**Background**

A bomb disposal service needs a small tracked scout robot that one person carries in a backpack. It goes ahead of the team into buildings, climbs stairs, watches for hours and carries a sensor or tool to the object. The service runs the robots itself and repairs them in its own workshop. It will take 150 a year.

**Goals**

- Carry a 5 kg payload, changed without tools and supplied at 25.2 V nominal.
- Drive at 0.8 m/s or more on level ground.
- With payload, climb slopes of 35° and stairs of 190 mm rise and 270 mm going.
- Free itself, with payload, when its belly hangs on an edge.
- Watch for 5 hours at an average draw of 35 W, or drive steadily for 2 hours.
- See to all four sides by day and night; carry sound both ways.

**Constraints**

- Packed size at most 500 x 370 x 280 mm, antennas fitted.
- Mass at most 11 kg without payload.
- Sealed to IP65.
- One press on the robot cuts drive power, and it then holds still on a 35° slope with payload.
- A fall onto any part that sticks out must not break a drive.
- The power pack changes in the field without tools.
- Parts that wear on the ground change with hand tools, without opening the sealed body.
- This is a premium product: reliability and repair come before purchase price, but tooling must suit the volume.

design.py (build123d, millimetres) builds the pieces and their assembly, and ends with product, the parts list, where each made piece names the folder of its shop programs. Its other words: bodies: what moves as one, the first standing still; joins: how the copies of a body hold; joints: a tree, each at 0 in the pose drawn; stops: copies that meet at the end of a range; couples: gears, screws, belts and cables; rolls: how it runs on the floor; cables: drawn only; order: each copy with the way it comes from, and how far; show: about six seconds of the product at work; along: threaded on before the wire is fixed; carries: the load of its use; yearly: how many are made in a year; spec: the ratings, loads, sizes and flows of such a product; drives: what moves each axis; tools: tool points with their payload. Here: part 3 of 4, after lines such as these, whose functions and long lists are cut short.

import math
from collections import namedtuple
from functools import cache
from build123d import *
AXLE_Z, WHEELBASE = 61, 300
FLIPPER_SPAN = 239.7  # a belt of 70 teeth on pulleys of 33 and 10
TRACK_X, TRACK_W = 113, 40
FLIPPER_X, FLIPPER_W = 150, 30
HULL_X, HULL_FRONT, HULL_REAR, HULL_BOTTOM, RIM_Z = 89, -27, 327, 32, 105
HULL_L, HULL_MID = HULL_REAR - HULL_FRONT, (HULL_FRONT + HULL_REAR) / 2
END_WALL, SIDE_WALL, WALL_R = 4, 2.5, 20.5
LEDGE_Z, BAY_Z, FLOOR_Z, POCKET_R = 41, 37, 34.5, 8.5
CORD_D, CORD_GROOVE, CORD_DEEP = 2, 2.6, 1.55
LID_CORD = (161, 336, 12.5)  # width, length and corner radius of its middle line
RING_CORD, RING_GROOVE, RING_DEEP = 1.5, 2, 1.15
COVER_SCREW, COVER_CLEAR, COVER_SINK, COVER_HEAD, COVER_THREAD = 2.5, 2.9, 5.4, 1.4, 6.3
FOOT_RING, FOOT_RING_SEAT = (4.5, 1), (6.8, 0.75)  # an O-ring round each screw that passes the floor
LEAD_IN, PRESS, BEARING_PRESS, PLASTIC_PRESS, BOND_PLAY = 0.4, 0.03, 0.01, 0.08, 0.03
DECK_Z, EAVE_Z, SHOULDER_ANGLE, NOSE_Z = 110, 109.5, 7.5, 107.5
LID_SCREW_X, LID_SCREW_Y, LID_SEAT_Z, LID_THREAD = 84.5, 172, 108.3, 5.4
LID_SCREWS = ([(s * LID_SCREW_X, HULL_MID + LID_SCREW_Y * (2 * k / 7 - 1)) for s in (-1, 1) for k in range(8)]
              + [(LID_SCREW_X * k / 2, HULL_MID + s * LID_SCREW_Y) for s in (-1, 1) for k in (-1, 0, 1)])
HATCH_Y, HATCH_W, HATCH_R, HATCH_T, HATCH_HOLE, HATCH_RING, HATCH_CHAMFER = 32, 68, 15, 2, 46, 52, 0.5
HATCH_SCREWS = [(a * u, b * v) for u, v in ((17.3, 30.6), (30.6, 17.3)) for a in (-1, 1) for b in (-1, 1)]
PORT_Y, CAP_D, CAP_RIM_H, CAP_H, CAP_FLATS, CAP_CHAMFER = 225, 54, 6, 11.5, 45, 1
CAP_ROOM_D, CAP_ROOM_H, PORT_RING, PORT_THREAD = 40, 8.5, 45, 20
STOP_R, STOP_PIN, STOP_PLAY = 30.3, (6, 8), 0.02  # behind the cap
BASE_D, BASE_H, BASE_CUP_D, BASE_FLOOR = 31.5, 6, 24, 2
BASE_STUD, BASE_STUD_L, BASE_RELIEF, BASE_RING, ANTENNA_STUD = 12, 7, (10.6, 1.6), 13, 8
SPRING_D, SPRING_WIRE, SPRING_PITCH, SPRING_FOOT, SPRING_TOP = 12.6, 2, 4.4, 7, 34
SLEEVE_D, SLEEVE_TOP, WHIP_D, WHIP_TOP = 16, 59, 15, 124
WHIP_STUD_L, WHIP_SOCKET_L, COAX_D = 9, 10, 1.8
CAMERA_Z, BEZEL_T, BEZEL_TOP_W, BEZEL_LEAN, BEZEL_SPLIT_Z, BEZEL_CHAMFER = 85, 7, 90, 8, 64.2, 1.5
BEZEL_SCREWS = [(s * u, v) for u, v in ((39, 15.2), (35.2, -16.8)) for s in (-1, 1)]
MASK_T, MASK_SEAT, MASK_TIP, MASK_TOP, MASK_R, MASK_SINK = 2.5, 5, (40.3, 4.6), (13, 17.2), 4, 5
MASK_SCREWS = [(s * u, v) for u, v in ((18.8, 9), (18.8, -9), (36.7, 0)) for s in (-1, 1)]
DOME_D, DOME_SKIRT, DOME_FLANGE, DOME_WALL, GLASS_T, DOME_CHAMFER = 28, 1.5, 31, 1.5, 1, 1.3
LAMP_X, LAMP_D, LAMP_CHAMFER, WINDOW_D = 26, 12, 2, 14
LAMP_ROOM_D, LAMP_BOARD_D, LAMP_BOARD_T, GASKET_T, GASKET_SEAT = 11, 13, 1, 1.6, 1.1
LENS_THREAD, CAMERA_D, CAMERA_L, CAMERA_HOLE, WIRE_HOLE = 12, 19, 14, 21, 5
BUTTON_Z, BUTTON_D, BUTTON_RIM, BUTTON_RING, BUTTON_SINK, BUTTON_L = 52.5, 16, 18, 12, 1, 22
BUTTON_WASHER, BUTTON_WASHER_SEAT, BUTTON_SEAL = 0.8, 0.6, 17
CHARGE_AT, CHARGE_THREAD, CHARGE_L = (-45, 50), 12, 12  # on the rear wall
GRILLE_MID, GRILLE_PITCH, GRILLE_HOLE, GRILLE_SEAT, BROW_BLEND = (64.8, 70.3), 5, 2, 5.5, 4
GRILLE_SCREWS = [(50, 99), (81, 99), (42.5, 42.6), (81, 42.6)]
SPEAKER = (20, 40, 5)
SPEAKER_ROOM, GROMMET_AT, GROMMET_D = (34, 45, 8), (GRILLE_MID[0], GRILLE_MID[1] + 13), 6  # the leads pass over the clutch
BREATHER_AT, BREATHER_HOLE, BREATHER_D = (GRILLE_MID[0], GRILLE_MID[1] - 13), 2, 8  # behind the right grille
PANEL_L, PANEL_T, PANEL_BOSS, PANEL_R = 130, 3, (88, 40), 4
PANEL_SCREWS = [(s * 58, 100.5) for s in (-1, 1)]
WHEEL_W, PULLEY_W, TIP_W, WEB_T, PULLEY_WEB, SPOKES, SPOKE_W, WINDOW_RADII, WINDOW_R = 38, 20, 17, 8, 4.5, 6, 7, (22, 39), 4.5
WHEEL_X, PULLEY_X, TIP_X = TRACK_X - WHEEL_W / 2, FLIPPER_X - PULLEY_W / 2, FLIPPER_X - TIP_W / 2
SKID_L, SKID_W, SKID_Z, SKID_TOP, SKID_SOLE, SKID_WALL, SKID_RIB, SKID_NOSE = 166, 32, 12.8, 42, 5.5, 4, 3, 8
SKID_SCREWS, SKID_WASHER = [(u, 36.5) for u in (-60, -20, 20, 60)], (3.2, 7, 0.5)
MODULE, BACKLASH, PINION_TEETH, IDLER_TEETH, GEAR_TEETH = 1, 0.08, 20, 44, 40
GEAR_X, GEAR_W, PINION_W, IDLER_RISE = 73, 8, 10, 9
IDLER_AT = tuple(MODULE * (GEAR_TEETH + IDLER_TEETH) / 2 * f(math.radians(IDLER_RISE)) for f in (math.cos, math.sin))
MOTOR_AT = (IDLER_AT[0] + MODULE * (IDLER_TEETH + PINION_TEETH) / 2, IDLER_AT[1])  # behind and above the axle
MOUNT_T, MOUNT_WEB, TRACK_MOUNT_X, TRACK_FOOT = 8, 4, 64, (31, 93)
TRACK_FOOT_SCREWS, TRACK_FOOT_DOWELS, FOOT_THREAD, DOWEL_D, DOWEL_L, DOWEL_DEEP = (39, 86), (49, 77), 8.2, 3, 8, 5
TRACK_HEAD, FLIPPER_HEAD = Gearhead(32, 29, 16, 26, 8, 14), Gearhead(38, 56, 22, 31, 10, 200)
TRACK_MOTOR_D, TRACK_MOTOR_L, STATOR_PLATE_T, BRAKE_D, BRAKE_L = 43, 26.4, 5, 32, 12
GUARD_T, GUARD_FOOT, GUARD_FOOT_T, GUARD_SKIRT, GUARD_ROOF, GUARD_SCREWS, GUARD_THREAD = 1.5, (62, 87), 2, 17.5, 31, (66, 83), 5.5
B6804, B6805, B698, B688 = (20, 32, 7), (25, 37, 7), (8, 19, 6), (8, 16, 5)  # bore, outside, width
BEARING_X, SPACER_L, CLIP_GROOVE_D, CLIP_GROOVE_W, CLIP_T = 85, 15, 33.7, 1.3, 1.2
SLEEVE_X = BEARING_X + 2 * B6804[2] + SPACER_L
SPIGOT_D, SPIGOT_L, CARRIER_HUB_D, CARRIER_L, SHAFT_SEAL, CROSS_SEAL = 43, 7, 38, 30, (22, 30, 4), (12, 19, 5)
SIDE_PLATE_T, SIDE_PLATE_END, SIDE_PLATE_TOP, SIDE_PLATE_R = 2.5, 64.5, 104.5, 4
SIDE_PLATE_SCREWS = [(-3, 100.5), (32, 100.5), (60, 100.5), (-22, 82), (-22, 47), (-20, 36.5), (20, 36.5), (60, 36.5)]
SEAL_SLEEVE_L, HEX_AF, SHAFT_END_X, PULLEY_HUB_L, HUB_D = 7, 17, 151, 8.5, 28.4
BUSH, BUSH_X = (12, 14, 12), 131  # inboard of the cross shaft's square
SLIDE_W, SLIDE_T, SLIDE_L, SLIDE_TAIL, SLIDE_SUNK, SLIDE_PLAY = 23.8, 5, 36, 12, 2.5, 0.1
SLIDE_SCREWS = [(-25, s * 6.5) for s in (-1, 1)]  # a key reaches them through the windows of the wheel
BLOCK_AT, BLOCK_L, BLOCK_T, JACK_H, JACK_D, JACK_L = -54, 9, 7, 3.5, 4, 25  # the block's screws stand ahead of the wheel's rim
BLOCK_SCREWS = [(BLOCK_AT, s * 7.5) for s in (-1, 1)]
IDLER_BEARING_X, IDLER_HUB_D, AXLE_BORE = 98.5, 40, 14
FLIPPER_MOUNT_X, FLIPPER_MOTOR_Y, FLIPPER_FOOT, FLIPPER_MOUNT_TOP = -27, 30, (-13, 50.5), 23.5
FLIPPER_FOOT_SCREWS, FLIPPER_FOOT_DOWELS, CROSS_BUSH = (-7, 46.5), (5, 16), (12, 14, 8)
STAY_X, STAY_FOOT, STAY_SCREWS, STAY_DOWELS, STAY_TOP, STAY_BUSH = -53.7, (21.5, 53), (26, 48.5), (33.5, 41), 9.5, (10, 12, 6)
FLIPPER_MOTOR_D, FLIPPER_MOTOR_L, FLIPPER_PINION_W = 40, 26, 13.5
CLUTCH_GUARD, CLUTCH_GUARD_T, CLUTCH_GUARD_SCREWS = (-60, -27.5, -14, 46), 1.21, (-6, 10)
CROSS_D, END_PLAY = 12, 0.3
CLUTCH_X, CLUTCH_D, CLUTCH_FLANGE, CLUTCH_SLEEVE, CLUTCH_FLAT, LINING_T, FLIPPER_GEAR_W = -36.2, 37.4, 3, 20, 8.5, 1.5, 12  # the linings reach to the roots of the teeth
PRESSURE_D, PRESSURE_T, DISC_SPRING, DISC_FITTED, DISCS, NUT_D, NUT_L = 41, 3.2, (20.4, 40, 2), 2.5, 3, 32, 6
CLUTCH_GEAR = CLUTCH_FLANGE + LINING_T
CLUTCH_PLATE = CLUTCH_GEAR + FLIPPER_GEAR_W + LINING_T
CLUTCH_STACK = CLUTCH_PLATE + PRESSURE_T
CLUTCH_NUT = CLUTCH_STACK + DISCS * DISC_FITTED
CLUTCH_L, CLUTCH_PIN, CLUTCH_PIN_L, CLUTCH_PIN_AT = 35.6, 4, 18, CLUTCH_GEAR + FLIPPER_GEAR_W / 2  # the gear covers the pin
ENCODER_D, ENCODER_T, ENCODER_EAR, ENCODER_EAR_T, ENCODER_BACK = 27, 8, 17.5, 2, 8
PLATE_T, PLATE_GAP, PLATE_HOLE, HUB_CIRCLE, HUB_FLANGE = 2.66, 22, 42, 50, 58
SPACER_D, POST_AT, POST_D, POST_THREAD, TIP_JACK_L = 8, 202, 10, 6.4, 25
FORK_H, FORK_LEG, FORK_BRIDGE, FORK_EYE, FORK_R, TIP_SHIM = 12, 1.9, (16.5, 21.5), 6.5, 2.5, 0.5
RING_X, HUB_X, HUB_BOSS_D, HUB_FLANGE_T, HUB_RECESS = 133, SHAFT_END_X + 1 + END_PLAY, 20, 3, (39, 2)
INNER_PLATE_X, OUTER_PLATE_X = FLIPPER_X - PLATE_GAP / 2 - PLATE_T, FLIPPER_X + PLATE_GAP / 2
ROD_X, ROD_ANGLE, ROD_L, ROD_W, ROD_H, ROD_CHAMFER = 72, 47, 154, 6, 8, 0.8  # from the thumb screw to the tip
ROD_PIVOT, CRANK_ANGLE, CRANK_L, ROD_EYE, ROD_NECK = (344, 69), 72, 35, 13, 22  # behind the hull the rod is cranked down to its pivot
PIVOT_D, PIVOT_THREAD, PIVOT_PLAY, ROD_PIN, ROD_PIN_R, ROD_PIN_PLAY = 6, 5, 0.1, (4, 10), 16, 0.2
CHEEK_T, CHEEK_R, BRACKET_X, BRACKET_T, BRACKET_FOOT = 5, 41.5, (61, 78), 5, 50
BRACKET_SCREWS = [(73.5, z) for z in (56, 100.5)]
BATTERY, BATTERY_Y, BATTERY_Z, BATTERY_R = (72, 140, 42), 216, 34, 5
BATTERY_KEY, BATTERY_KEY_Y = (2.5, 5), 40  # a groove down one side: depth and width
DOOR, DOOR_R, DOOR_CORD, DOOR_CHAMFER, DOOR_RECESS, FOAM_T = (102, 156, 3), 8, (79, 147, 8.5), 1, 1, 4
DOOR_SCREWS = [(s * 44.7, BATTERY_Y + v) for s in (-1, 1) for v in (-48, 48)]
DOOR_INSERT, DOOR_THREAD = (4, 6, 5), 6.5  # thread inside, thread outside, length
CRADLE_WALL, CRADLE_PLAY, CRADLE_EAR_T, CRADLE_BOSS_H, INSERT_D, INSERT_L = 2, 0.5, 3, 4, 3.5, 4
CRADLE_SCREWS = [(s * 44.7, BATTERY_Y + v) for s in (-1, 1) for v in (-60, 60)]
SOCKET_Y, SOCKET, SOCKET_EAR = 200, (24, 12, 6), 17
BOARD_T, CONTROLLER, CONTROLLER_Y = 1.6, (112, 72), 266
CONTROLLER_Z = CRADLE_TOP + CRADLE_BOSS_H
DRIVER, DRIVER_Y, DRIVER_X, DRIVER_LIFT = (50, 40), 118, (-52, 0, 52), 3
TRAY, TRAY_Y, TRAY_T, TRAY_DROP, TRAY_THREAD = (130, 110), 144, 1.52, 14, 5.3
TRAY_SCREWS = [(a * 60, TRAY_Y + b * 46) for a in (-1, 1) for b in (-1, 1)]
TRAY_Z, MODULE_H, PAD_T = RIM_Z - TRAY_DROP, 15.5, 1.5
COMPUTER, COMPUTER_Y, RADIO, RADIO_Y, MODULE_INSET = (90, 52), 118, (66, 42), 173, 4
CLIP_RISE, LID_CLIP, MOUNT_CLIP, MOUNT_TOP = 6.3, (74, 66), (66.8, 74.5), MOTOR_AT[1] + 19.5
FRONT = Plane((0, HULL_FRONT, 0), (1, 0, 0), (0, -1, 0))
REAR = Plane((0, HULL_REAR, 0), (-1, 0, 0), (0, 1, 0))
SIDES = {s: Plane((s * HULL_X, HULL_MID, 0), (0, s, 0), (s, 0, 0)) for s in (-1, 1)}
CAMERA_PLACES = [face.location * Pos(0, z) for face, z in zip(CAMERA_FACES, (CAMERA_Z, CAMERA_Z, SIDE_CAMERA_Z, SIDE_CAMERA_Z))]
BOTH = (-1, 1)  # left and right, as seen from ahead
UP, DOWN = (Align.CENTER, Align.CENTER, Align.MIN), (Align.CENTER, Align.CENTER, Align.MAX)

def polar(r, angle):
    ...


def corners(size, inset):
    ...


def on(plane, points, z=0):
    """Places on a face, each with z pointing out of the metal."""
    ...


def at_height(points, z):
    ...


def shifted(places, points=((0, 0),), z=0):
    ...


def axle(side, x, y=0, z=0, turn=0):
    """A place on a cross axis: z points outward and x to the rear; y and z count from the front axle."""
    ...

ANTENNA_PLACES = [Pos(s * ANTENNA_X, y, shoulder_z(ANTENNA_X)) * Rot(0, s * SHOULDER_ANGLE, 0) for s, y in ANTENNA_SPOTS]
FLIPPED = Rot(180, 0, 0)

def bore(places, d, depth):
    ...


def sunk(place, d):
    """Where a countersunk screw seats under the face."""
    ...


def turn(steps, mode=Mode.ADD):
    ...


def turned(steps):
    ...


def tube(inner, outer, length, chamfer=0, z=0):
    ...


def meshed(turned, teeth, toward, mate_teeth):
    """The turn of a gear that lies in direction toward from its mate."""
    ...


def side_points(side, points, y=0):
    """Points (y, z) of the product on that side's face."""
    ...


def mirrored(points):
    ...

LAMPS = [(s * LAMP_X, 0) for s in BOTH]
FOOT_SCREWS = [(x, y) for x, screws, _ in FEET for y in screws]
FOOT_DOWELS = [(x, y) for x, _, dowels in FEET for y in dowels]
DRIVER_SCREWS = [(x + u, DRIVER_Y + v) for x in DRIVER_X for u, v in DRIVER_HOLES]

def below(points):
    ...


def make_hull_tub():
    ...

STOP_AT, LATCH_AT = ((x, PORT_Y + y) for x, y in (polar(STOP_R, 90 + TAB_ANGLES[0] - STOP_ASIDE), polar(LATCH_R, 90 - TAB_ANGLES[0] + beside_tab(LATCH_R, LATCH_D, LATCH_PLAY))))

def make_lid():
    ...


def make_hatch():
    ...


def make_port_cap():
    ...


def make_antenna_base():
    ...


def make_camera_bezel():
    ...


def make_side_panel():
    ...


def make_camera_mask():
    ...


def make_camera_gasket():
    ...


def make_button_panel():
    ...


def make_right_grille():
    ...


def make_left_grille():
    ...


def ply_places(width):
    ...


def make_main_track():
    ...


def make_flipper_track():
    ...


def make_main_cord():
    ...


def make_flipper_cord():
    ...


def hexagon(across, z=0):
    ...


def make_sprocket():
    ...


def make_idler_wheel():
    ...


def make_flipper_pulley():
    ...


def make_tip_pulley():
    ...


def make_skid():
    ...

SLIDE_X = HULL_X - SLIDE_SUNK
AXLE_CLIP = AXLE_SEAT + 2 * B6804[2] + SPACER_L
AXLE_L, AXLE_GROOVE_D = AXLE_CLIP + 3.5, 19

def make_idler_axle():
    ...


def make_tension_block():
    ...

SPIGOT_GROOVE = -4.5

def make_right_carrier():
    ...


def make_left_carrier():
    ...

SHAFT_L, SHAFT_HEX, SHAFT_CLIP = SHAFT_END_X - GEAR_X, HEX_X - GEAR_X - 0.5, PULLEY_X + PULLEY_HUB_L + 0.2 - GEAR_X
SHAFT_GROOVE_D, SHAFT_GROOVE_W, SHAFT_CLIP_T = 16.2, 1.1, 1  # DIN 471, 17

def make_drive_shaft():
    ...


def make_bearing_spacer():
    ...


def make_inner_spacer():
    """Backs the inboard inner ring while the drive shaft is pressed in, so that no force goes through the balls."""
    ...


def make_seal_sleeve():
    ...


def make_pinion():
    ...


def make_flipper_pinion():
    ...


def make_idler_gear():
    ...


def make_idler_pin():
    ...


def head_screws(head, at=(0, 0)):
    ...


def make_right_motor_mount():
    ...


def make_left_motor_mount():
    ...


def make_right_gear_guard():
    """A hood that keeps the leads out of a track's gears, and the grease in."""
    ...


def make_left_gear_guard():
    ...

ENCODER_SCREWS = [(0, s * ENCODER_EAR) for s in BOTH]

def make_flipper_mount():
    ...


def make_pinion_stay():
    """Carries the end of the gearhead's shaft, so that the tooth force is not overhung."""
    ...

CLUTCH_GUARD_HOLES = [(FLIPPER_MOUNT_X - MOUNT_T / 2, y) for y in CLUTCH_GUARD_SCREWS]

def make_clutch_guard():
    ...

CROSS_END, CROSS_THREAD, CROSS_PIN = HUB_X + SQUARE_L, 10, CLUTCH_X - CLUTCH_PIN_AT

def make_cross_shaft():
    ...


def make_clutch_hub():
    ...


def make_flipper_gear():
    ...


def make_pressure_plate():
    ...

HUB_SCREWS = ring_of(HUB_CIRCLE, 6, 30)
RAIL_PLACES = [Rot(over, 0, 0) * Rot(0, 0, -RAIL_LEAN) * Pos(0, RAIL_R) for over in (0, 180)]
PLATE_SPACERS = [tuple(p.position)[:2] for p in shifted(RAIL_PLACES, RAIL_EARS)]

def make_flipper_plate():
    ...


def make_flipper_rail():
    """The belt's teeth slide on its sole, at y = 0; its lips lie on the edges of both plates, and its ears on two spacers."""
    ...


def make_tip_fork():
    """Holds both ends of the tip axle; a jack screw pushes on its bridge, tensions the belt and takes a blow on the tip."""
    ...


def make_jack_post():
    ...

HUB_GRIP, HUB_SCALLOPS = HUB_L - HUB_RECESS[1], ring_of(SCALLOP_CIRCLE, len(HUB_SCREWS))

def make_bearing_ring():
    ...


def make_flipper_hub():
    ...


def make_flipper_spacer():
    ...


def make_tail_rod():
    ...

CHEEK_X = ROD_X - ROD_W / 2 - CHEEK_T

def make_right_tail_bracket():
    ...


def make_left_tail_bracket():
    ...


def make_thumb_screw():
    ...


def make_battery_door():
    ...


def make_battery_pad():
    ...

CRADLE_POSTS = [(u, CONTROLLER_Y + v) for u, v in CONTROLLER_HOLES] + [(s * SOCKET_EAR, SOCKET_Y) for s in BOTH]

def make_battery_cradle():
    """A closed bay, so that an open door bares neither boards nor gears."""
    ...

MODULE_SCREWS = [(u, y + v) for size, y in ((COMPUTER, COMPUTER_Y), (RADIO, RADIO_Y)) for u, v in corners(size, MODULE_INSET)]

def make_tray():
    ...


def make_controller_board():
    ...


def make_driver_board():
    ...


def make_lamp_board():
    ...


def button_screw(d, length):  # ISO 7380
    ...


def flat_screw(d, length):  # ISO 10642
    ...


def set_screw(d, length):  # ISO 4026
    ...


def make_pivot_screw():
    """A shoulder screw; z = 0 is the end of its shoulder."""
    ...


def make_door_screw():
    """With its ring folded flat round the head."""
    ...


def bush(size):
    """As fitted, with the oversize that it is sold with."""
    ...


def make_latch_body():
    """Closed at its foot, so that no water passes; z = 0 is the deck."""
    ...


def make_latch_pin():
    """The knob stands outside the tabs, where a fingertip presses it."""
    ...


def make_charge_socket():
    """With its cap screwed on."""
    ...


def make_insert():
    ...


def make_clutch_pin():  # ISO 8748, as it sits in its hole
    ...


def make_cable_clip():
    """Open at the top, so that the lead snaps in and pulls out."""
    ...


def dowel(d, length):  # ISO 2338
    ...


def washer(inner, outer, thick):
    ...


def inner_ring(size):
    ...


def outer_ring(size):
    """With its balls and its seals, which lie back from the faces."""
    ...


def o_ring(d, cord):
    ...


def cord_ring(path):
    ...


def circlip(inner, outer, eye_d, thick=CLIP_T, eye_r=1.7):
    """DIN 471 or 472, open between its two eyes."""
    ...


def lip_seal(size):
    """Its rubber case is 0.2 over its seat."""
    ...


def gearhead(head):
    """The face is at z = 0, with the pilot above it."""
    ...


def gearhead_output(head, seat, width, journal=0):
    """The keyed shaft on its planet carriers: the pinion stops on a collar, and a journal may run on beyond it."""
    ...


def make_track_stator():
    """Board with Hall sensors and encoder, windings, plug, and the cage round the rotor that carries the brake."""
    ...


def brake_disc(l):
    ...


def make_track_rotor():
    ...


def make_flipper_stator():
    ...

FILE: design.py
def make_flipper_rotor():
    l = FLIPPER_MOTOR_L
    return turned([(0, 7), (4, 7), (4, -4), (20, -4), (20, 4 - l), (4, 4 - l), *brake_disc(l)])


def make_brake():
    return turned([(4.4, 0), (BRAKE_D, 0), (BRAKE_D, -BRAKE_L, 0.5), (0, -BRAKE_L), (0, -9.3), (26, -9.3), (26, -6.7), (4.4, -6.7)])


def make_disc_spring():  # DIN 2093, as fitted
    inner, outer, thick = DISC_SPRING
    return turned([(inner, DISC_FITTED - thick), (outer - 3, 0), (outer, 0), (outer, thick), (inner + 3, DISC_FITTED), (inner, DISC_FITTED)])


def make_clutch_nut():  # DIN 981 KM 4
    with BuildPart() as nut:
        turn(tube(CLUTCH_SLEEVE, NUT_D, NUT_L, 0.4))
        with PolarLocations(NUT_D / 2, 4):
            Box(4, 4, NUT_L, align=UP, mode=Mode.SUBTRACT)
    return nut.part


def make_encoder_stator():
    with BuildPart() as case:
        with BuildSketch():
            SlotCenterToCenter(2 * ENCODER_EAR, 6, rotation=90)
        extrude(amount=ENCODER_EAR_T)
        Cylinder(ENCODER_D / 2, ENCODER_T, align=UP)
        bore(at_height([(0, 0)], ENCODER_T), 18.6, ENCODER_T)
        with Locations((ENCODER_BACK, 0)):
            Box(ENCODER_D, ENCODER_D, ENCODER_T, align=(Align.MIN, Align.CENTER, Align.MIN), mode=Mode.SUBTRACT)
        bore(at_height(ENCODER_SCREWS, ENCODER_EAR_T), COVER_CLEAR, ENCODER_EAR_T)
    return case.part


def make_dome():
    r = DOME_D / 2
    with BuildPart() as dome:
        with BuildSketch(Plane.XZ):
            with BuildLine():
                Polyline((r - DOME_WALL, DOME_SKIRT), (r - DOME_WALL, -GLASS_T), (DOME_FLANGE / 2, -GLASS_T), (DOME_FLANGE / 2, 0), (r, 0), (r, DOME_SKIRT))
                for radius in (r, r - DOME_WALL):
                    CenterArc((0, DOME_SKIRT), radius, 0, 90)
                Line((0, DOME_SKIRT + r), (0, DOME_SKIRT + r - DOME_WALL))
            make_face()
        revolve(axis=Axis.Z)
    return dome.part


def make_lamp_window():
    return turned([(0, 0), (WINDOW_D, 0), (WINDOW_D, GLASS_T), (0, GLASS_T)])


def make_camera():
    with BuildPart() as camera:
        turn([(0, -CAMERA_L), (CAMERA_D, -CAMERA_L, 0.5), (CAMERA_D, 0), (LENS_THREAD, 0), (LENS_THREAD, 8, 0.5), (0, 8)])
        with Locations((0, 0, 3.5)):
            Sphere(6.5, arc_size1=40, align=None)
    return camera.part


def make_button():
    top = BUTTON_SINK + 0.5
    return turned([(0, -BUTTON_L), (BUTTON_D, -BUTTON_L, 0.6), (BUTTON_D, 0), (BUTTON_RIM, 0), (BUTTON_RIM, top, 0.7), (BUTTON_RING + 0.6, top),
                   (BUTTON_RING + 0.6, top - 0.6), (BUTTON_RING - 1.6, top - 0.6), (BUTTON_RING - 1.6, top), (0, top)])


def make_button_nut():
    with BuildPart() as nut:
        extrude(hexagon(19), 3)
        bore(at_height([(0, 0)], 3), BUTTON_D, 3)
    return nut.part


def make_speaker():
    with BuildPart() as speaker:
        with BuildSketch():
            RectangleRounded(*SPEAKER[:2], 4)
        extrude(amount=SPEAKER[2])
        with BuildSketch(Plane.XY.offset(SPEAKER[2])):
            SlotOverall(SPEAKER[1] - 3, SPEAKER[0] - 3, rotation=90)
        extrude(amount=-1, mode=Mode.SUBTRACT)
    return speaker.part


def make_grommet():
    head = SPEAKER_ROOM[2] - SPEAKER[2] + 0.6
    return turned([(1.8, head), (GROMMET_D + 3, head), (GROMMET_D + 3, 0), (GROMMET_D + 1, 0), (GROMMET_D + 1, -END_WALL), (1.8, -END_WALL)])


def make_lamp_grommet():
    return turned([(2, -1), (WIRE_HOLE + 2, -1), (WIRE_HOLE + 2, 0), (WIRE_HOLE + 0.5, 0), (WIRE_HOLE + 0.5, SIDE_WALL), (2, SIDE_WALL)])

def make_breather():
    return turned([(0, 0), (BREATHER_D, 0), (BREATHER_D, 0.4), (0, 0.4)])


def make_antenna_spring():
    """Foot and coil between two studs; the coaxial lead is potted in it, and its end meets the whip. z = 0 is the shoulder of the lid."""
    r, foot = (SPRING_D - SPRING_WIRE) / 2, BASE_FLOOR + 0.8
    with BuildPart() as spring:
        turn([(0, -BASE_STUD_L), (ANTENNA_STUD, -BASE_STUD_L, 0.5), (ANTENNA_STUD, foot), (SPRING_D + 2, foot), (SPRING_D + 2, SPRING_FOOT, 1),
              (2 * r - 0.8, SPRING_FOOT), (2 * r - 0.8, SPRING_TOP), (ANTENNA_STUD, SPRING_TOP), (ANTENNA_STUD, SPRING_TOP + WHIP_STUD_L, 0.5), (0, SPRING_TOP + WHIP_STUD_L)])
        turns = int((SPRING_TOP - SPRING_FOOT) / SPRING_PITCH)
        with Locations(*[Pos(0, 0, SPRING_FOOT + SPRING_PITCH * (k + 0.5)) * Rot(0, 8, 0) for k in range(turns)]):
            Torus(r, SPRING_WIRE / 2)  # the coil, turn by turn
        bore([Pos(0, 0, -BASE_STUD_L) * FLIPPED], COAX_D, WHIP_TOP)
    return spring.part


def make_antenna():
    with BuildPart() as whip:
        turn([(0, SPRING_TOP), (SLEEVE_D, SPRING_TOP, 1), (SLEEVE_D, SLEEVE_TOP - 0.5), (WHIP_D, SLEEVE_TOP), (WHIP_D, WHIP_TOP), (0, WHIP_TOP)])
        fillet(whip.edges().group_by(Axis.Z)[-1], 2.5)
        bore([Pos(0, 0, SPRING_TOP) * FLIPPED], ANTENNA_STUD, WHIP_SOCKET_L)
    return whip.part


def make_payload_socket():
    """The contacts are rings about its axis, so that they meet a payload's spring pins at any angle of the socket or the bayonet."""
    with BuildPart() as socket:
        turn([(0, -11), (PORT_THREAD, -11, 0.7), (PORT_THREAD, 0), (30, 0), (30, 6, 0.5), (22, 6), (22, 3), (0, 3)])
        for d in (2.5, 7.5, 12.5, 17.5):
            turn(tube(d - 1.5, d + 1.5, 0.5, z=3))
    return socket.part


BLADES, BLADE, CONTACT, CONTACT_TOP = [(u, 0) for u in (-6, 0, 6)], (1, 7, 7.5), (3, 4.6), 0.6  # minus, thermistor, plus


def make_battery():
    with BuildPart() as pack:
        with BuildSketch():
            RectangleRounded(*BATTERY[:2], BATTERY_R)
        extrude(amount=BATTERY[2])
        chamfer(pack.edges().group_by(Axis.Z)[-1], 1)
        # its contacts are forks that lie sunk in slots, and pinch the blades
        with Locations(*at_height([(u, SOCKET_Y - BATTERY_Y) for u, _ in BLADES], BATTERY[2])):
            Box(BLADE[0] - 0.04, BLADE[1] + 1, BLADE[2] - 1, align=DOWN, mode=Mode.SUBTRACT)
        with Locations((BATTERY[0] / 2, BATTERY_KEY_Y)):
            Box(*BATTERY_KEY, BATTERY[2], align=(Align.MAX, Align.CENTER, Align.MIN), mode=Mode.SUBTRACT)
        # the ribbon that pulls it out, folded flat
        Box(20, 60, 0.5, align=DOWN)
    return pack.part


def make_battery_socket():
    with BuildPart() as socket:
        Box(*SOCKET[:2], SOCKET[2] - 1, align=DOWN)
        with BuildSketch():
            RectangleRounded(2 * SOCKET_EAR + 7, SOCKET[1], 2)
        extrude(amount=1.6)
        with Locations(*at_height(BLADES, CONTACT_TOP)):
            Box(CONTACT[0], SOCKET[1], SOCKET[2] + 1, align=DOWN, mode=Mode.SUBTRACT)
        bore(at_height([(s * SOCKET_EAR, 0) for s in BOTH], 1.6), COVER_CLEAR, 1.6)
    return socket.part


def make_battery_contact():
    with BuildPart() as contact:
        Box(CONTACT[0], SOCKET[1], CONTACT[1], align=DOWN)
        with Locations((0, 0, -CONTACT[1])):
            Box(*BLADE, align=DOWN)
    return contact.part


def module(size):
    """A board under its heat spreader, with a socket strip along each side."""
    with BuildPart() as unit:
        Box(*size, MODULE_H, align=UP)
        chamfer(unit.edges().filter_by(Axis.Z), 1.5)
        with Locations(*[(s * size[0] / 2, 0, MODULE_H / 2 - 2) for s in BOTH]):
            Box(4, size[1] - 16, 6, mode=Mode.SUBTRACT)
        bore([p * FLIPPED for p in at_height(corners(size, MODULE_INSET), 0)], COVER_SCREW, 6)
    return unit.part


def thermal_pad(size):
    with BuildPart() as pad:
        Box(size[0] - 10, size[1] - 10, PAD_T, align=UP)
    return pad.part


# ================================================================ assembly
IDLER_TURN = meshed(0, GEAR_TEETH, IDLER_RISE, IDLER_TEETH)
PINION_TURN = meshed(IDLER_TURN, IDLER_TEETH, 0, PINION_TEETH)
FLIPPER_PINION_TURN = meshed(0, GEAR_TEETH, 0, PINION_TEETH)
TRACK_FACE, PINION_X = TRACK_MOUNT_X + MOUNT_T - MOUNT_WEB, GEAR_X - 0.5
FLIPPER_FACE = MOUNT_T - MOUNT_WEB - FLIPPER_MOUNT_X
FLIPPER_PINION_X = CLUTCH_GEAR - CLUTCH_X + FLIPPER_GEAR_W - FLIPPER_PINION_W  # flush with the gear, a lining's thickness from the pressure plate
BEARINGS_X = (BEARING_X, SLEEVE_X - B6804[2])
IDLER_BEARINGS_X = (IDLER_BEARING_X, IDLER_BEARING_X + B6804[2] + SPACER_L)
TIP_BEARINGS_X = (TIP_X, TIP_X + TIP_W - B688[2])
ROD_AT = (ROD_PIVOT[0], ROD_PIVOT[1] - AXLE_Z)
THUMB_AT = tuple(a + b for a, b in zip(ROD_AT, polar(CRANK_L, CRANK_ANGLE)))


def pair(x, y=0, z=0, turn=0):
    return [axle(s, x, y, z, turn) for s in BOTH]


def pairs(xs, y=0):
    return [axle(s, x, y) for s in BOTH for x in xs]


def clutch(z):
    return axle(-1, z - CLUTCH_X)


def flipper_motor(x, turn=0):
    return axle(-1, x, FLIPPER_MOTOR_Y, 0, turn)


def arm_screws(points):
    """On each flipper, first through the inner plate and then through the outer one."""
    return [place for s in BOTH for place in [p * FLIPPED for p in shifted([axle(s, INNER_PLATE_X)], points)] + shifted([axle(s, OUTER_PLATE_X + PLATE_T)], points)]


def placed(places, piece):
    return [place * piece for place in places]


if __name__ == "__main__":
    cranks = pair(ROD_X - ROD_W / 2, *ROD_AT, CRANK_ANGLE)
    main_belts, flipper_belts = pair(TRACK_X), [axle(1, s * FLIPPER_X) for s in BOTH]
    ring_z = RING_CORD / 2 - RING_DEEP
    motor_back, flipper_back = TRACK_FACE - TRACK_HEAD.length, FLIPPER_FACE - FLIPPER_HEAD.length
    encoder = axle(1, FLIPPER_MOUNT_X)
    skid_seats = [p for s in BOTH for p in on(SIDES[s], SKID_SCREWS, PANEL_T + SKID_WALL)]
    clips = at_height(mirrored([MOUNT_CLIP]), AXLE_Z + MOUNT_TOP + GUARD_FOOT_T) + [p * FLIPPED for p in at_height(mirrored([LID_CLIP]), RIM_Z)]
    guard_screws = (at_height(mirrored([(TRACK_MOUNT_X + MOUNT_T / 2, y) for y in GUARD_SCREWS]), AXLE_Z + MOUNT_TOP + GUARD_FOOT_T)
                    + at_height(CLUTCH_GUARD_HOLES, AXLE_Z + FLIPPER_MOUNT_TOP + CLUTCH_GUARD_T))
    assembly = Compound(children=[
        make_hull_tub(),  # Hull tub-1
        make_lid(),  # Lid-1
        Pos(0, HULL_MID, RIM_Z - CORD_DEEP + CORD_D / 2) * cord_ring(LID_CORD),  # Lid seal-1
        *placed(at_height(LID_SCREWS, LID_SEAT_Z), button_screw(2.5, 8)),  # Lid screw
        Pos(0, HATCH_Y, DECK_Z) * make_hatch(),  # Hatch-1
        Pos(0, HATCH_Y, DECK_Z + ring_z) * o_ring(HATCH_RING, RING_CORD),  # Hatch seal-1
        *placed([sunk(p, 2) for p in shifted([Pos(0, HATCH_Y, DECK_Z + HATCH_T)], HATCH_SCREWS)], flat_screw(2, 5)),  # Hatch screw
        Pos(0, PORT_Y, DECK_Z) * make_port_cap(),  # Port cap-1
        Pos(0, PORT_Y, DECK_Z + ring_z) * o_ring(PORT_RING, RING_CORD),  # Port seal-1
        Pos(0, PORT_Y, DECK_Z) * make_payload_socket(),  # Payload socket-1
        Pos(*STOP_AT, RIM_Z) * dowel(*STOP_PIN),  # Port stop-1
        Pos(*LATCH_AT, DECK_Z) * make_latch_body(),  # Latch body-1
        Pos(*LATCH_AT, DECK_Z) * make_latch_pin(),  # Latch pin-1
        *placed(ANTENNA_PLACES, make_antenna_base()),  # Antenna base
        *placed(shifted(ANTENNA_PLACES, z=ring_z), o_ring(BASE_RING, RING_CORD)),  # Base seal
        *placed(shifted(ANTENNA_PLACES, z=BASE_FLOOR), washer(ANTENNA_STUD, BASE_CUP_D - 0.4, 1)),  # Antenna washer
        *placed(ANTENNA_PLACES, make_antenna_spring()),  # Antenna spring
        *placed(ANTENNA_PLACES, make_antenna()),  # Antenna
        *placed(CAMERA_PLACES[:2], make_camera_bezel()),  # Camera bezel
        *placed(shifted(CAMERA_PLACES[:2], BEZEL_SCREWS, BEZEL_T - COVER_HEAD), button_screw(2.5, 10)),  # Bezel screw
        *placed(CAMERA_PLACES[2:], make_side_panel()),  # Side panel
        *placed([p for s in BOTH for p in on(SIDES[s], PANEL_SCREWS, PANEL_T)], button_screw(2.5, 8)),  # Panel screw
        *placed(shifted(CAMERA_PLACES, z=MASK_SEAT), make_camera_mask()),  # Camera mask
        *placed(shifted(CAMERA_PLACES, MASK_SCREWS, MASK_SEAT + MASK_T - COVER_HEAD), button_screw(2.5, 5)),  # Mask screw
        *placed(shifted(CAMERA_PLACES, z=MASK_SEAT), make_dome()),  # Dome
        *placed(shifted(CAMERA_PLACES, LAMPS, MASK_SEAT - GLASS_T), make_lamp_window()),  # Lamp window
        *placed(shifted(CAMERA_PLACES, LAMPS, GASKET_SEAT), make_lamp_board()),  # Lamp board
        *placed(shifted(CAMERA_PLACES, z=GASKET_SEAT), make_camera()),  # Camera
        *placed(CAMERA_PLACES, make_camera_gasket()),  # Camera gasket
        FRONT.location * Pos(0, BUTTON_Z) * make_button_panel(),  # Button panel-1
        FRONT.location * Pos(0, BUTTON_Z, BEZEL_T - BUTTON_SINK) * make_button(),  # Button-1
        FRONT.location * Pos(0, BUTTON_Z, -END_WALL - 3) * make_button_nut(),  # Button nut-1
        FRONT.location * Pos(0, BUTTON_Z, BEZEL_T - BUTTON_SINK - BUTTON_WASHER_SEAT) * washer(BUTTON_D, BUTTON_RIM, BUTTON_WASHER),  # Button washer-1
        FRONT.location * Pos(0, BUTTON_Z, -ring_z) * o_ring(BUTTON_SEAL, RING_CORD),  # Button seal-1
        REAR.location * Pos(*CHARGE_AT) * make_charge_socket(),  # Charge socket-1
        FRONT.location * Pos(-GRILLE_MID[0], GRILLE_MID[1]) * make_left_grille(),  # Left grille-1
        FRONT.location * Pos(*GRILLE_MID) * make_right_grille(),  # Right grille-1
        *placed(on(FRONT, mirrored(GRILLE_SCREWS), GRILLE_SEAT), button_screw(2.5, 10)),  # Grille screw
        FRONT.location * Pos(-GRILLE_MID[0], GRILLE_MID[1], SPEAKER_ROOM[2] - SPEAKER[2]) * make_speaker(),  # Speaker-1
        FRONT.location * Pos(*GRILLE_MID, SPEAKER_ROOM[2] - SPEAKER[2]) * make_speaker(),  # Microphone-1
        *placed(on(FRONT, mirrored([GROMMET_AT])), make_grommet()),  # Grommet
        FRONT.location * Pos(*BREATHER_AT) * make_breather(),  # Breather-1
        *placed(shifted(CAMERA_PLACES[:2], LAMPS, -END_WALL) + shifted(CAMERA_PLACES[2:], LAMPS, -SIDE_WALL), make_lamp_grommet()),  # Lamp grommet
        *placed([p * FLIPPED for p in below(FOOT_DOWELS)], dowel(DOWEL_D, DOWEL_L)),  # Mount dowel
        *placed([sunk(p, 4) for p in below(FOOT_SCREWS)], flat_screw(4, 12)),  # Mount screw
        *placed(at_height(FOOT_SCREWS, BAY_Z - FOOT_RING_SEAT[1] + FOOT_RING[1] / 2), o_ring(*FOOT_RING)),  # Mount seal
        axle(-1, TRACK_MOUNT_X) * make_left_motor_mount(),  # Left motor mount-1
        axle(1, TRACK_MOUNT_X) * make_right_motor_mount(),  # Right motor mount-1
        *placed(pair(TRACK_FACE, *MOTOR_AT), gearhead(TRACK_HEAD)),  # Track gearhead
        *placed(pair(TRACK_FACE, *MOTOR_AT, PINION_TURN), gearhead_output(TRACK_HEAD, PINION_X - TRACK_FACE, PINION_W)),  # Track gearhead output
        *placed(pair(motor_back, *MOTOR_AT), make_track_stator()),  # Track stator
        *placed(pair(motor_back, *MOTOR_AT), make_track_rotor()),  # Track rotor
        *placed(pair(motor_back - TRACK_MOTOR_L, *MOTOR_AT), make_brake()),  # Track brake
        *placed([sunk(p, 3) for p in shifted(pair(TRACK_FACE + MOUNT_WEB, *MOTOR_AT), head_screws(TRACK_HEAD)) + shifted([flipper_motor(FLIPPER_FACE + MOUNT_WEB)], head_screws(FLIPPER_HEAD))], flat_screw(3, 8)),  # Gearhead screw
        *placed(pair(PINION_X, *MOTOR_AT, PINION_TURN), make_pinion()),  # Pinion
        flipper_motor(FLIPPER_PINION_X, FLIPPER_PINION_TURN) * make_flipper_pinion(),  # Flipper pinion-1
        axle(-1, TRACK_MOUNT_X) * make_left_gear_guard(),  # Left gear guard-1
        axle(1, TRACK_MOUNT_X) * make_right_gear_guard(),  # Right gear guard-1
        Pos(0, 0, AXLE_Z + FLIPPER_MOUNT_TOP) * make_clutch_guard(),  # Clutch guard-1
        *placed(guard_screws, button_screw(2.5, 6)),  # Guard screw
        *placed(pair(GEAR_X, *IDLER_AT, IDLER_TURN), make_idler_gear()),  # Idler gear
        *placed(pair(TRACK_MOUNT_X, *IDLER_AT), make_idler_pin()),  # Idler pin
        *placed(pair(GEAR_X, *IDLER_AT), inner_ring(B698)),  # Gear bearing inner
        *placed(pair(GEAR_X, *IDLER_AT), outer_ring(B698)),  # Gear bearing outer
        axle(-1, HULL_X) * make_left_carrier(),  # Left carrier-1
        axle(1, HULL_X) * make_right_carrier(),  # Right carrier-1
        *placed(pair(HULL_X + SPIGOT_GROOVE + RING_GROOVE / 2), o_ring(SPIGOT_D - 2.5, RING_CORD)),  # Carrier seal
        *placed([p for s in BOTH for p in on(SIDES[s], side_points(s, SIDE_PLATE_SCREWS), SIDE_PLATE_T)], button_screw(2.5, 8)),  # Carrier screw
        *placed(pair(GEAR_X), make_drive_shaft()),  # Drive shaft
        *placed(pairs(BEARINGS_X) + pairs(IDLER_BEARINGS_X, WHEELBASE), inner_ring(B6804)),  # Axle bearing inner
        *placed(pairs(BEARINGS_X) + pairs(IDLER_BEARINGS_X, WHEELBASE), outer_ring(B6804)),  # Axle bearing outer
        *placed(pair(BEARING_X + B6804[2]) + pair(IDLER_BEARING_X + B6804[2], WHEELBASE), make_bearing_spacer()),  # Bearing spacer
        *placed(pair(BEARING_X + B6804[2]), make_inner_spacer()),  # Inner spacer
        *placed(pair(BEARING_X - CLIP_T) + pair(IDLER_BEARING_X - CLIP_T, WHEELBASE), circlip(29, CLIP_GROOVE_D, 28.3, eye_r=2.7)),  # Bore circlip
        *placed(pair(SLEEVE_X + 1), lip_seal(SHAFT_SEAL)),  # Shaft seal
        *placed(pair(SLEEVE_X), make_seal_sleeve()),  # Seal sleeve
        *placed(pair(BUSH_X), bush(BUSH)),  # Shaft bush
        *placed([p * FLIPPED for p in pair(GEAR_X + CROSS_SEAL[2])], lip_seal(CROSS_SEAL)),  # Cross shaft seal
        *placed(pair(WHEEL_X), make_sprocket()),  # Sprocket
        *placed(pair(PULLEY_X), make_flipper_pulley()),  # Flipper pulley
        *placed(pair(GEAR_X + SHAFT_CLIP), circlip(SHAFT_GROOVE_D, 20.4, 21.6, SHAFT_CLIP_T)),  # Shaft circlip
        *placed(main_belts, make_main_track()),  # Main track
        *placed([belt * p for belt in main_belts for p in ply_places(TRACK_W)], make_main_cord()),  # Main cord
        *placed(pair(SLIDE_X, WHEELBASE), make_idler_axle()),  # Idler axle
        *placed(shifted(pair(SLIDE_X + SLIDE_T, WHEELBASE), SLIDE_SCREWS), button_screw(4, 10)),  # Axle screw
        *placed(pair(SLIDE_X, WHEELBASE + BLOCK_AT), make_tension_block()),  # Tension block
        *placed([sunk(p, 3) for p in shifted(pair(SLIDE_X + BLOCK_T, WHEELBASE), BLOCK_SCREWS)], flat_screw(3, 12)),  # Block screw
        *placed([p * Rot(0, -90, 0) for p in pair(SLIDE_X + JACK_H, WHEELBASE - SLIDE_L - JACK_L)], set_screw(JACK_D, JACK_L)),  # Jack screw
        *placed(pair(WHEEL_X, WHEELBASE), make_idler_wheel()),  # Idler wheel
        *placed(pair(SLIDE_X + AXLE_CLIP, WHEELBASE), circlip(AXLE_GROOVE_D, 23.4, 24.6)),  # Axle circlip
        *placed([on(SIDES[s], [(0, SKID_Z)], PANEL_T)[0] for s in BOTH], make_skid()),  # Skid
        *placed(skid_seats, washer(*SKID_WASHER)),  # Skid washer
        *placed(shifted(skid_seats, z=SKID_WASHER[2]), button_screw(3, 12)),  # Skid screw
        axle(-1, -FLIPPER_MOUNT_X) * make_flipper_mount(),  # Flipper mount-1
        flipper_motor(FLIPPER_FACE) * gearhead(FLIPPER_HEAD),  # Flipper gearhead-1
        flipper_motor(FLIPPER_FACE, FLIPPER_PINION_TURN) * gearhead_output(FLIPPER_HEAD, FLIPPER_PINION_X - FLIPPER_FACE, FLIPPER_PINION_W, STAY_BUSH[2] + 1),  # Flipper gearhead output-1
        axle(-1, -STAY_X) * make_pinion_stay(),  # Pinion stay-1
        flipper_motor(-STAY_X) * bush(STAY_BUSH),  # Stay bush-1
        flipper_motor(flipper_back) * make_flipper_stator(),  # Flipper stator-1
        flipper_motor(flipper_back) * make_flipper_rotor(),  # Flipper rotor-1
        flipper_motor(flipper_back - FLIPPER_MOTOR_L) * make_brake(),  # Flipper brake-1
        axle(-1, -FLIPPER_MOUNT_X) * bush(CROSS_BUSH),  # Cross bush-1
        encoder * make_encoder_stator(),  # Encoder stator-1
        encoder * Pos(0, 0, 0.5) * turned(tube(CROSS_D + BOND_PLAY, 18, ENCODER_T + 3, LEAD_IN)),  # Encoder ring-1
        *placed(shifted([encoder], ENCODER_SCREWS, ENCODER_EAR_T), button_screw(2.5, 8)),  # Encoder screw
        axle(1, 0) * make_cross_shaft(),  # Cross shaft-1
        clutch(0) * make_clutch_hub(),  # Clutch hub-1
        *placed([clutch(CLUTCH_FLANGE), clutch(CLUTCH_PLATE - LINING_T)], washer(CLUTCH_SLEEVE + 0.2, CLUTCH_D, LINING_T)),  # Clutch lining
        clutch(CLUTCH_GEAR) * make_flipper_gear(),  # Flipper gear-1
        clutch(CLUTCH_PLATE) * make_pressure_plate(),  # Pressure plate-1
        *placed([clutch(CLUTCH_STACK + (k + k % 2) * DISC_FITTED) * Rot(180 * k, 0, 0) for k in range(DISCS)], make_disc_spring()),  # Disc spring
        clutch(CLUTCH_NUT) * make_clutch_nut(),  # Clutch nut-1
        Pos(CROSS_PIN, 0, AXLE_Z - CLUTCH_PIN_L / 2) * make_clutch_pin(),  # Clutch pin-1
        *placed(pairs((INNER_PLATE_X, OUTER_PLATE_X)), make_flipper_plate()),  # Flipper plate
        *placed(pair(RING_X), make_bearing_ring()),  # Bearing ring
        *placed(pair(RING_X), inner_ring(B6805)),  # Arm bearing inner
        *placed(pair(RING_X), outer_ring(B6805)),  # Arm bearing outer
        *placed(pair(HUB_X), make_flipper_hub()),  # Flipper hub
        *placed(arm_screws(HUB_SCREWS), button_screw(3, 6)),  # Hub screw
        *placed(pair(SHAFT_END_X), washer(CROSS_D + 0.2, 20, 1)),  # Thrust washer
        *placed(pair(HUB_X + HUB_GRIP), washer(5.3, 15, 1.2)),  # End washer
        *placed(pair(HUB_X + HUB_GRIP + 1.2), button_screw(5, 10)),  # End screw
        *placed(shifted(pair(INNER_PLATE_X + PLATE_T), PLATE_SPACERS), make_flipper_spacer()),  # Flipper spacer
        *placed(pair(INNER_PLATE_X + PLATE_T, FLIPPER_SPAN), make_flipper_spacer()),  # Tip axle
        *placed(arm_screws(PLATE_SPACERS + [(FLIPPER_SPAN, 0)]), button_screw(4, 10)),  # Plate screw
        *placed([belt * p for belt in flipper_belts for p in RAIL_PLACES], make_flipper_rail()),  # Flipper rail
        *placed(pair(INNER_PLATE_X + PLATE_T, POST_AT), make_jack_post()),  # Jack post
        *placed(arm_screws([(POST_AT, 0)]), button_screw(4, 8)),  # Post screw
        *placed([p * Rot(0, -90, 0) for p in pair(FLIPPER_X, FLIPPER_SPAN - FORK_BRIDGE[1] - TIP_JACK_L)], set_screw(4, TIP_JACK_L)),  # Tip jack screw
        *placed([Pos(s * FLIPPER_X, FLIPPER_SPAN, AXLE_Z - FORK_H / 2) * Rot(0, 0, 90) for s in BOTH], make_tip_fork()),  # Tip fork
        *placed(pair(TIP_X, FLIPPER_SPAN), make_tip_pulley()),  # Tip pulley
        *placed(pairs(TIP_BEARINGS_X, FLIPPER_SPAN), inner_ring(B688)),  # Tip bearing inner
        *placed(pairs(TIP_BEARINGS_X, FLIPPER_SPAN), outer_ring(B688)),  # Tip bearing outer
        *placed(pairs((TIP_X - TIP_SHIM, TIP_X + TIP_W), FLIPPER_SPAN), washer(SPACER_D + 0.1, 10, TIP_SHIM)),  # Tip shim
        *placed(pair(TIP_X + B688[2], FLIPPER_SPAN), washer(SPACER_D + 0.1, 10, TIP_W - 2 * B688[2])),  # Tip spacer
        *placed(flipper_belts, make_flipper_track()),  # Flipper track
        *placed([belt * p for belt in flipper_belts for p in ply_places(FLIPPER_W)], make_flipper_cord()),  # Flipper cord
        axle(-1, CHEEK_X, *ROD_AT) * make_left_tail_bracket(),  # Left tail bracket-1
        axle(1, CHEEK_X, *ROD_AT) * make_right_tail_bracket(),  # Right tail bracket-1
        *placed([sunk(p, 3) for p in on(REAR, mirrored(BRACKET_SCREWS)[::-1], BRACKET_T)], flat_screw(3, 10)),  # Bracket screw
        *placed([axle(1, s * ROD_X - ROD_W / 2, *THUMB_AT, ROD_ANGLE) for s in BOTH], make_tail_rod()),  # Tail rod
        *placed(shifted(cranks, [(ROD_PIN_R, 0)], ROD_W - ROD_PIN[1]), dowel(*ROD_PIN)),  # Tail pin

        *placed([p * FLIPPED for p in cranks], make_pivot_screw()),  # Pivot screw
        *placed([p * FLIPPED for p in shifted(cranks, [(CRANK_L, 0)], -CHEEK_T)], make_thumb_screw()),  # Thumb screw
        Pos(0, BATTERY_Y, BATTERY_Z) * make_battery(),  # Battery-1
        Pos(0, BATTERY_Y, LEDGE_Z) * make_battery_cradle(),  # Battery cradle-1
        *placed(at_height(CRADLE_SCREWS, LEDGE_Z + CRADLE_EAR_T), button_screw(3, 8)),  # Cradle screw
        Pos(0, SOCKET_Y, CONTROLLER_Z) * make_battery_socket(),  # Battery socket-1
        *placed(shifted([Pos(0, SOCKET_Y, CONTROLLER_Z)], BLADES, CONTACT_TOP), make_battery_contact()),  # Battery contact
        Pos(0, BATTERY_Y, HULL_BOTTOM) * make_battery_door(),  # Battery door-1
        Pos(0, BATTERY_Y, HULL_BOTTOM - DOOR_RECESS) * make_battery_pad(),  # Battery pad-1
        Pos(0, BATTERY_Y, HULL_BOTTOM - CORD_DEEP + CORD_D / 2) * cord_ring(DOOR_CORD),  # Door seal-1
        *placed(shifted(below(DOOR_SCREWS), z=DOOR[2]), make_door_screw()),  # Door screw
        *placed(shifted(below(DOOR_SCREWS), z=-DOOR_INSERT[2]), washer(*DOOR_INSERT)),  # Door insert
        Pos(0, CONTROLLER_Y, CONTROLLER_Z) * make_controller_board(),  # Controller board-1
        *placed(at_height(CRADLE_POSTS, CONTROLLER_Z), make_insert()),  # Cradle insert
        *placed(at_height(CRADLE_POSTS, CONTROLLER_Z + BOARD_T), button_screw(2.5, 5)),  # Cradle top screw
        *placed(at_height([(x, DRIVER_Y) for x in DRIVER_X], LEDGE_Z + DRIVER_LIFT), make_driver_board()),  # Driver board
        *placed(at_height(DRIVER_SCREWS, LEDGE_Z), washer(2.7, 5, DRIVER_LIFT)),  # Driver spacer
        *placed(at_height(DRIVER_SCREWS, LEDGE_Z + DRIVER_LIFT + BOARD_T), button_screw(2.5, 10)),  # Driver screw
        Pos(0, TRAY_Y, TRAY_Z - TRAY_T) * make_tray(),  # Tray-1
        *placed(at_height(TRAY_SCREWS, TRAY_Z), washer(3.2, 6, TRAY_DROP)),  # Tray spacer
        *placed([p * FLIPPED for p in at_height(TRAY_SCREWS, TRAY_Z - TRAY_T)], button_screw(3, 20)),  # Tray screw
        Pos(0, COMPUTER_Y, TRAY_Z) * module(COMPUTER),  # Computer-1
        Pos(0, RADIO_Y, TRAY_Z) * module(RADIO),  # Radio-1
        *placed([p * FLIPPED for p in at_height(MODULE_SCREWS, TRAY_Z - TRAY_T)], button_screw(2.5, 6)),  # Module screw
        Pos(0, COMPUTER_Y, TRAY_Z + MODULE_H) * thermal_pad(COMPUTER),  # Computer pad-1
        Pos(0, RADIO_Y, TRAY_Z + MODULE_H) * thermal_pad(RADIO),  # Radio pad-1
        *placed(clips, make_cable_clip()),  # Cable clip
    ])


# ================================================================ product
GREY, DARK, PALE = "#8d878b anodised aluminium", "#4b454a anodised aluminium", "aluminium"
AL, AL_HARD, POM, STAINLESS = "aluminium 6061-T6", "aluminium 7075-T6", "acetal (POM)", "stainless steel 303"
GEAR_STEEL, SHAFT_STEEL = "case-hardening steel 16MnCr5", "alloy steel 42CrMo4"
TRACK_UNIT = "planetary gearbox 32 mm 14:1 3 Nm with flat brushless motor 24 V 70 W, Hall sensors, encoder and power-off brake 0.14 Nm"
FLIPPER_UNIT = "planetary gearbox 38 mm 200:1 16 Nm, 26 Nm peak, with brushless motor 24 V 50 W, Hall sensors and power-off brake 0.14 Nm"
LATCH_UNIT = "spring plunger M14x1 with closed body, pin 10 mm, stroke 2.5 mm, 6 N"
ENCODER_UNIT = "absolute magnetic ring encoder, 12 mm bore, 5 V supply, 3.3 V serial output"
CLIP_STEEL = ("stainless steel", "stainless spring steel 301")
SOCKET_UNIT = "battery connector with three blades, 30 V 25 A"


def made(name, material, finish, folder=None, **more):
    return {name: {"folder": folder or name.lower().replace(" ", "_"), "material": material, "finish": finish, **more}}


def bought(name, what, finish=None, material=None, grams=None, **more):
    return {name: {"bought": what, **{k: v for k, v in (("finish", finish), ("material", material), ("grams", grams)) if v}, **more}}


def thread(male, d, pitch, z0, z1, at=(0, 0)):
    return {"male": male, "d": d, "pitch": pitch, "from": [*at, z0], "to": [*at, z1]}


def bearing(name, number):
    return bought(name + " inner", f"BEARING {number}") | bought(name + " outer", f"BEARING {number}")


def some(name, *numbers):
    return [f"{name}-{n}" for n in numbers]


def run(name, count, block=1):
    """The copies of one block of equal length."""
    return some(name, *range((block - 1) * count + 1, block * count + 1))


def rings(name, *numbers):
    return some(name + " inner", *numbers) + some(name + " outer", *numbers)


def put(names, way=None, travel=30, **more):
    return {"put": [names] if isinstance(names, str) else names, **({"from": list(way), "travel": travel} if way else {}), **more}


def group(name, *steps):
    return {"group": name, "steps": list(steps)}


def belt_steps(kind, n):
    """The rubber is moulded over its two plies, and the finished belt is laid round its wheels."""
    name = f"{kind} belt {n}"
    return group(name, put(run(kind + " cord", 2, n)), put(f"{kind} track-{n}", in_place="poured")), put("@" + name, in_place="wound")


def on_both(joint, value):
    return {f"{side} {joint}": value for side in ("left", "right")}


def hinge(name, on_body, moves, y, z=0, x=0, **more):
    return {"name": name, "type": "hinge", "on": on_body, "moves": moves, "at": [x, y, AXLE_Z + z], "axis": [1, 0, 0], **more}


def head_threads(head):
    return [thread(False, 3, 0.5, 0, -6, at) for at in head_screws(head)]


pieces = {}
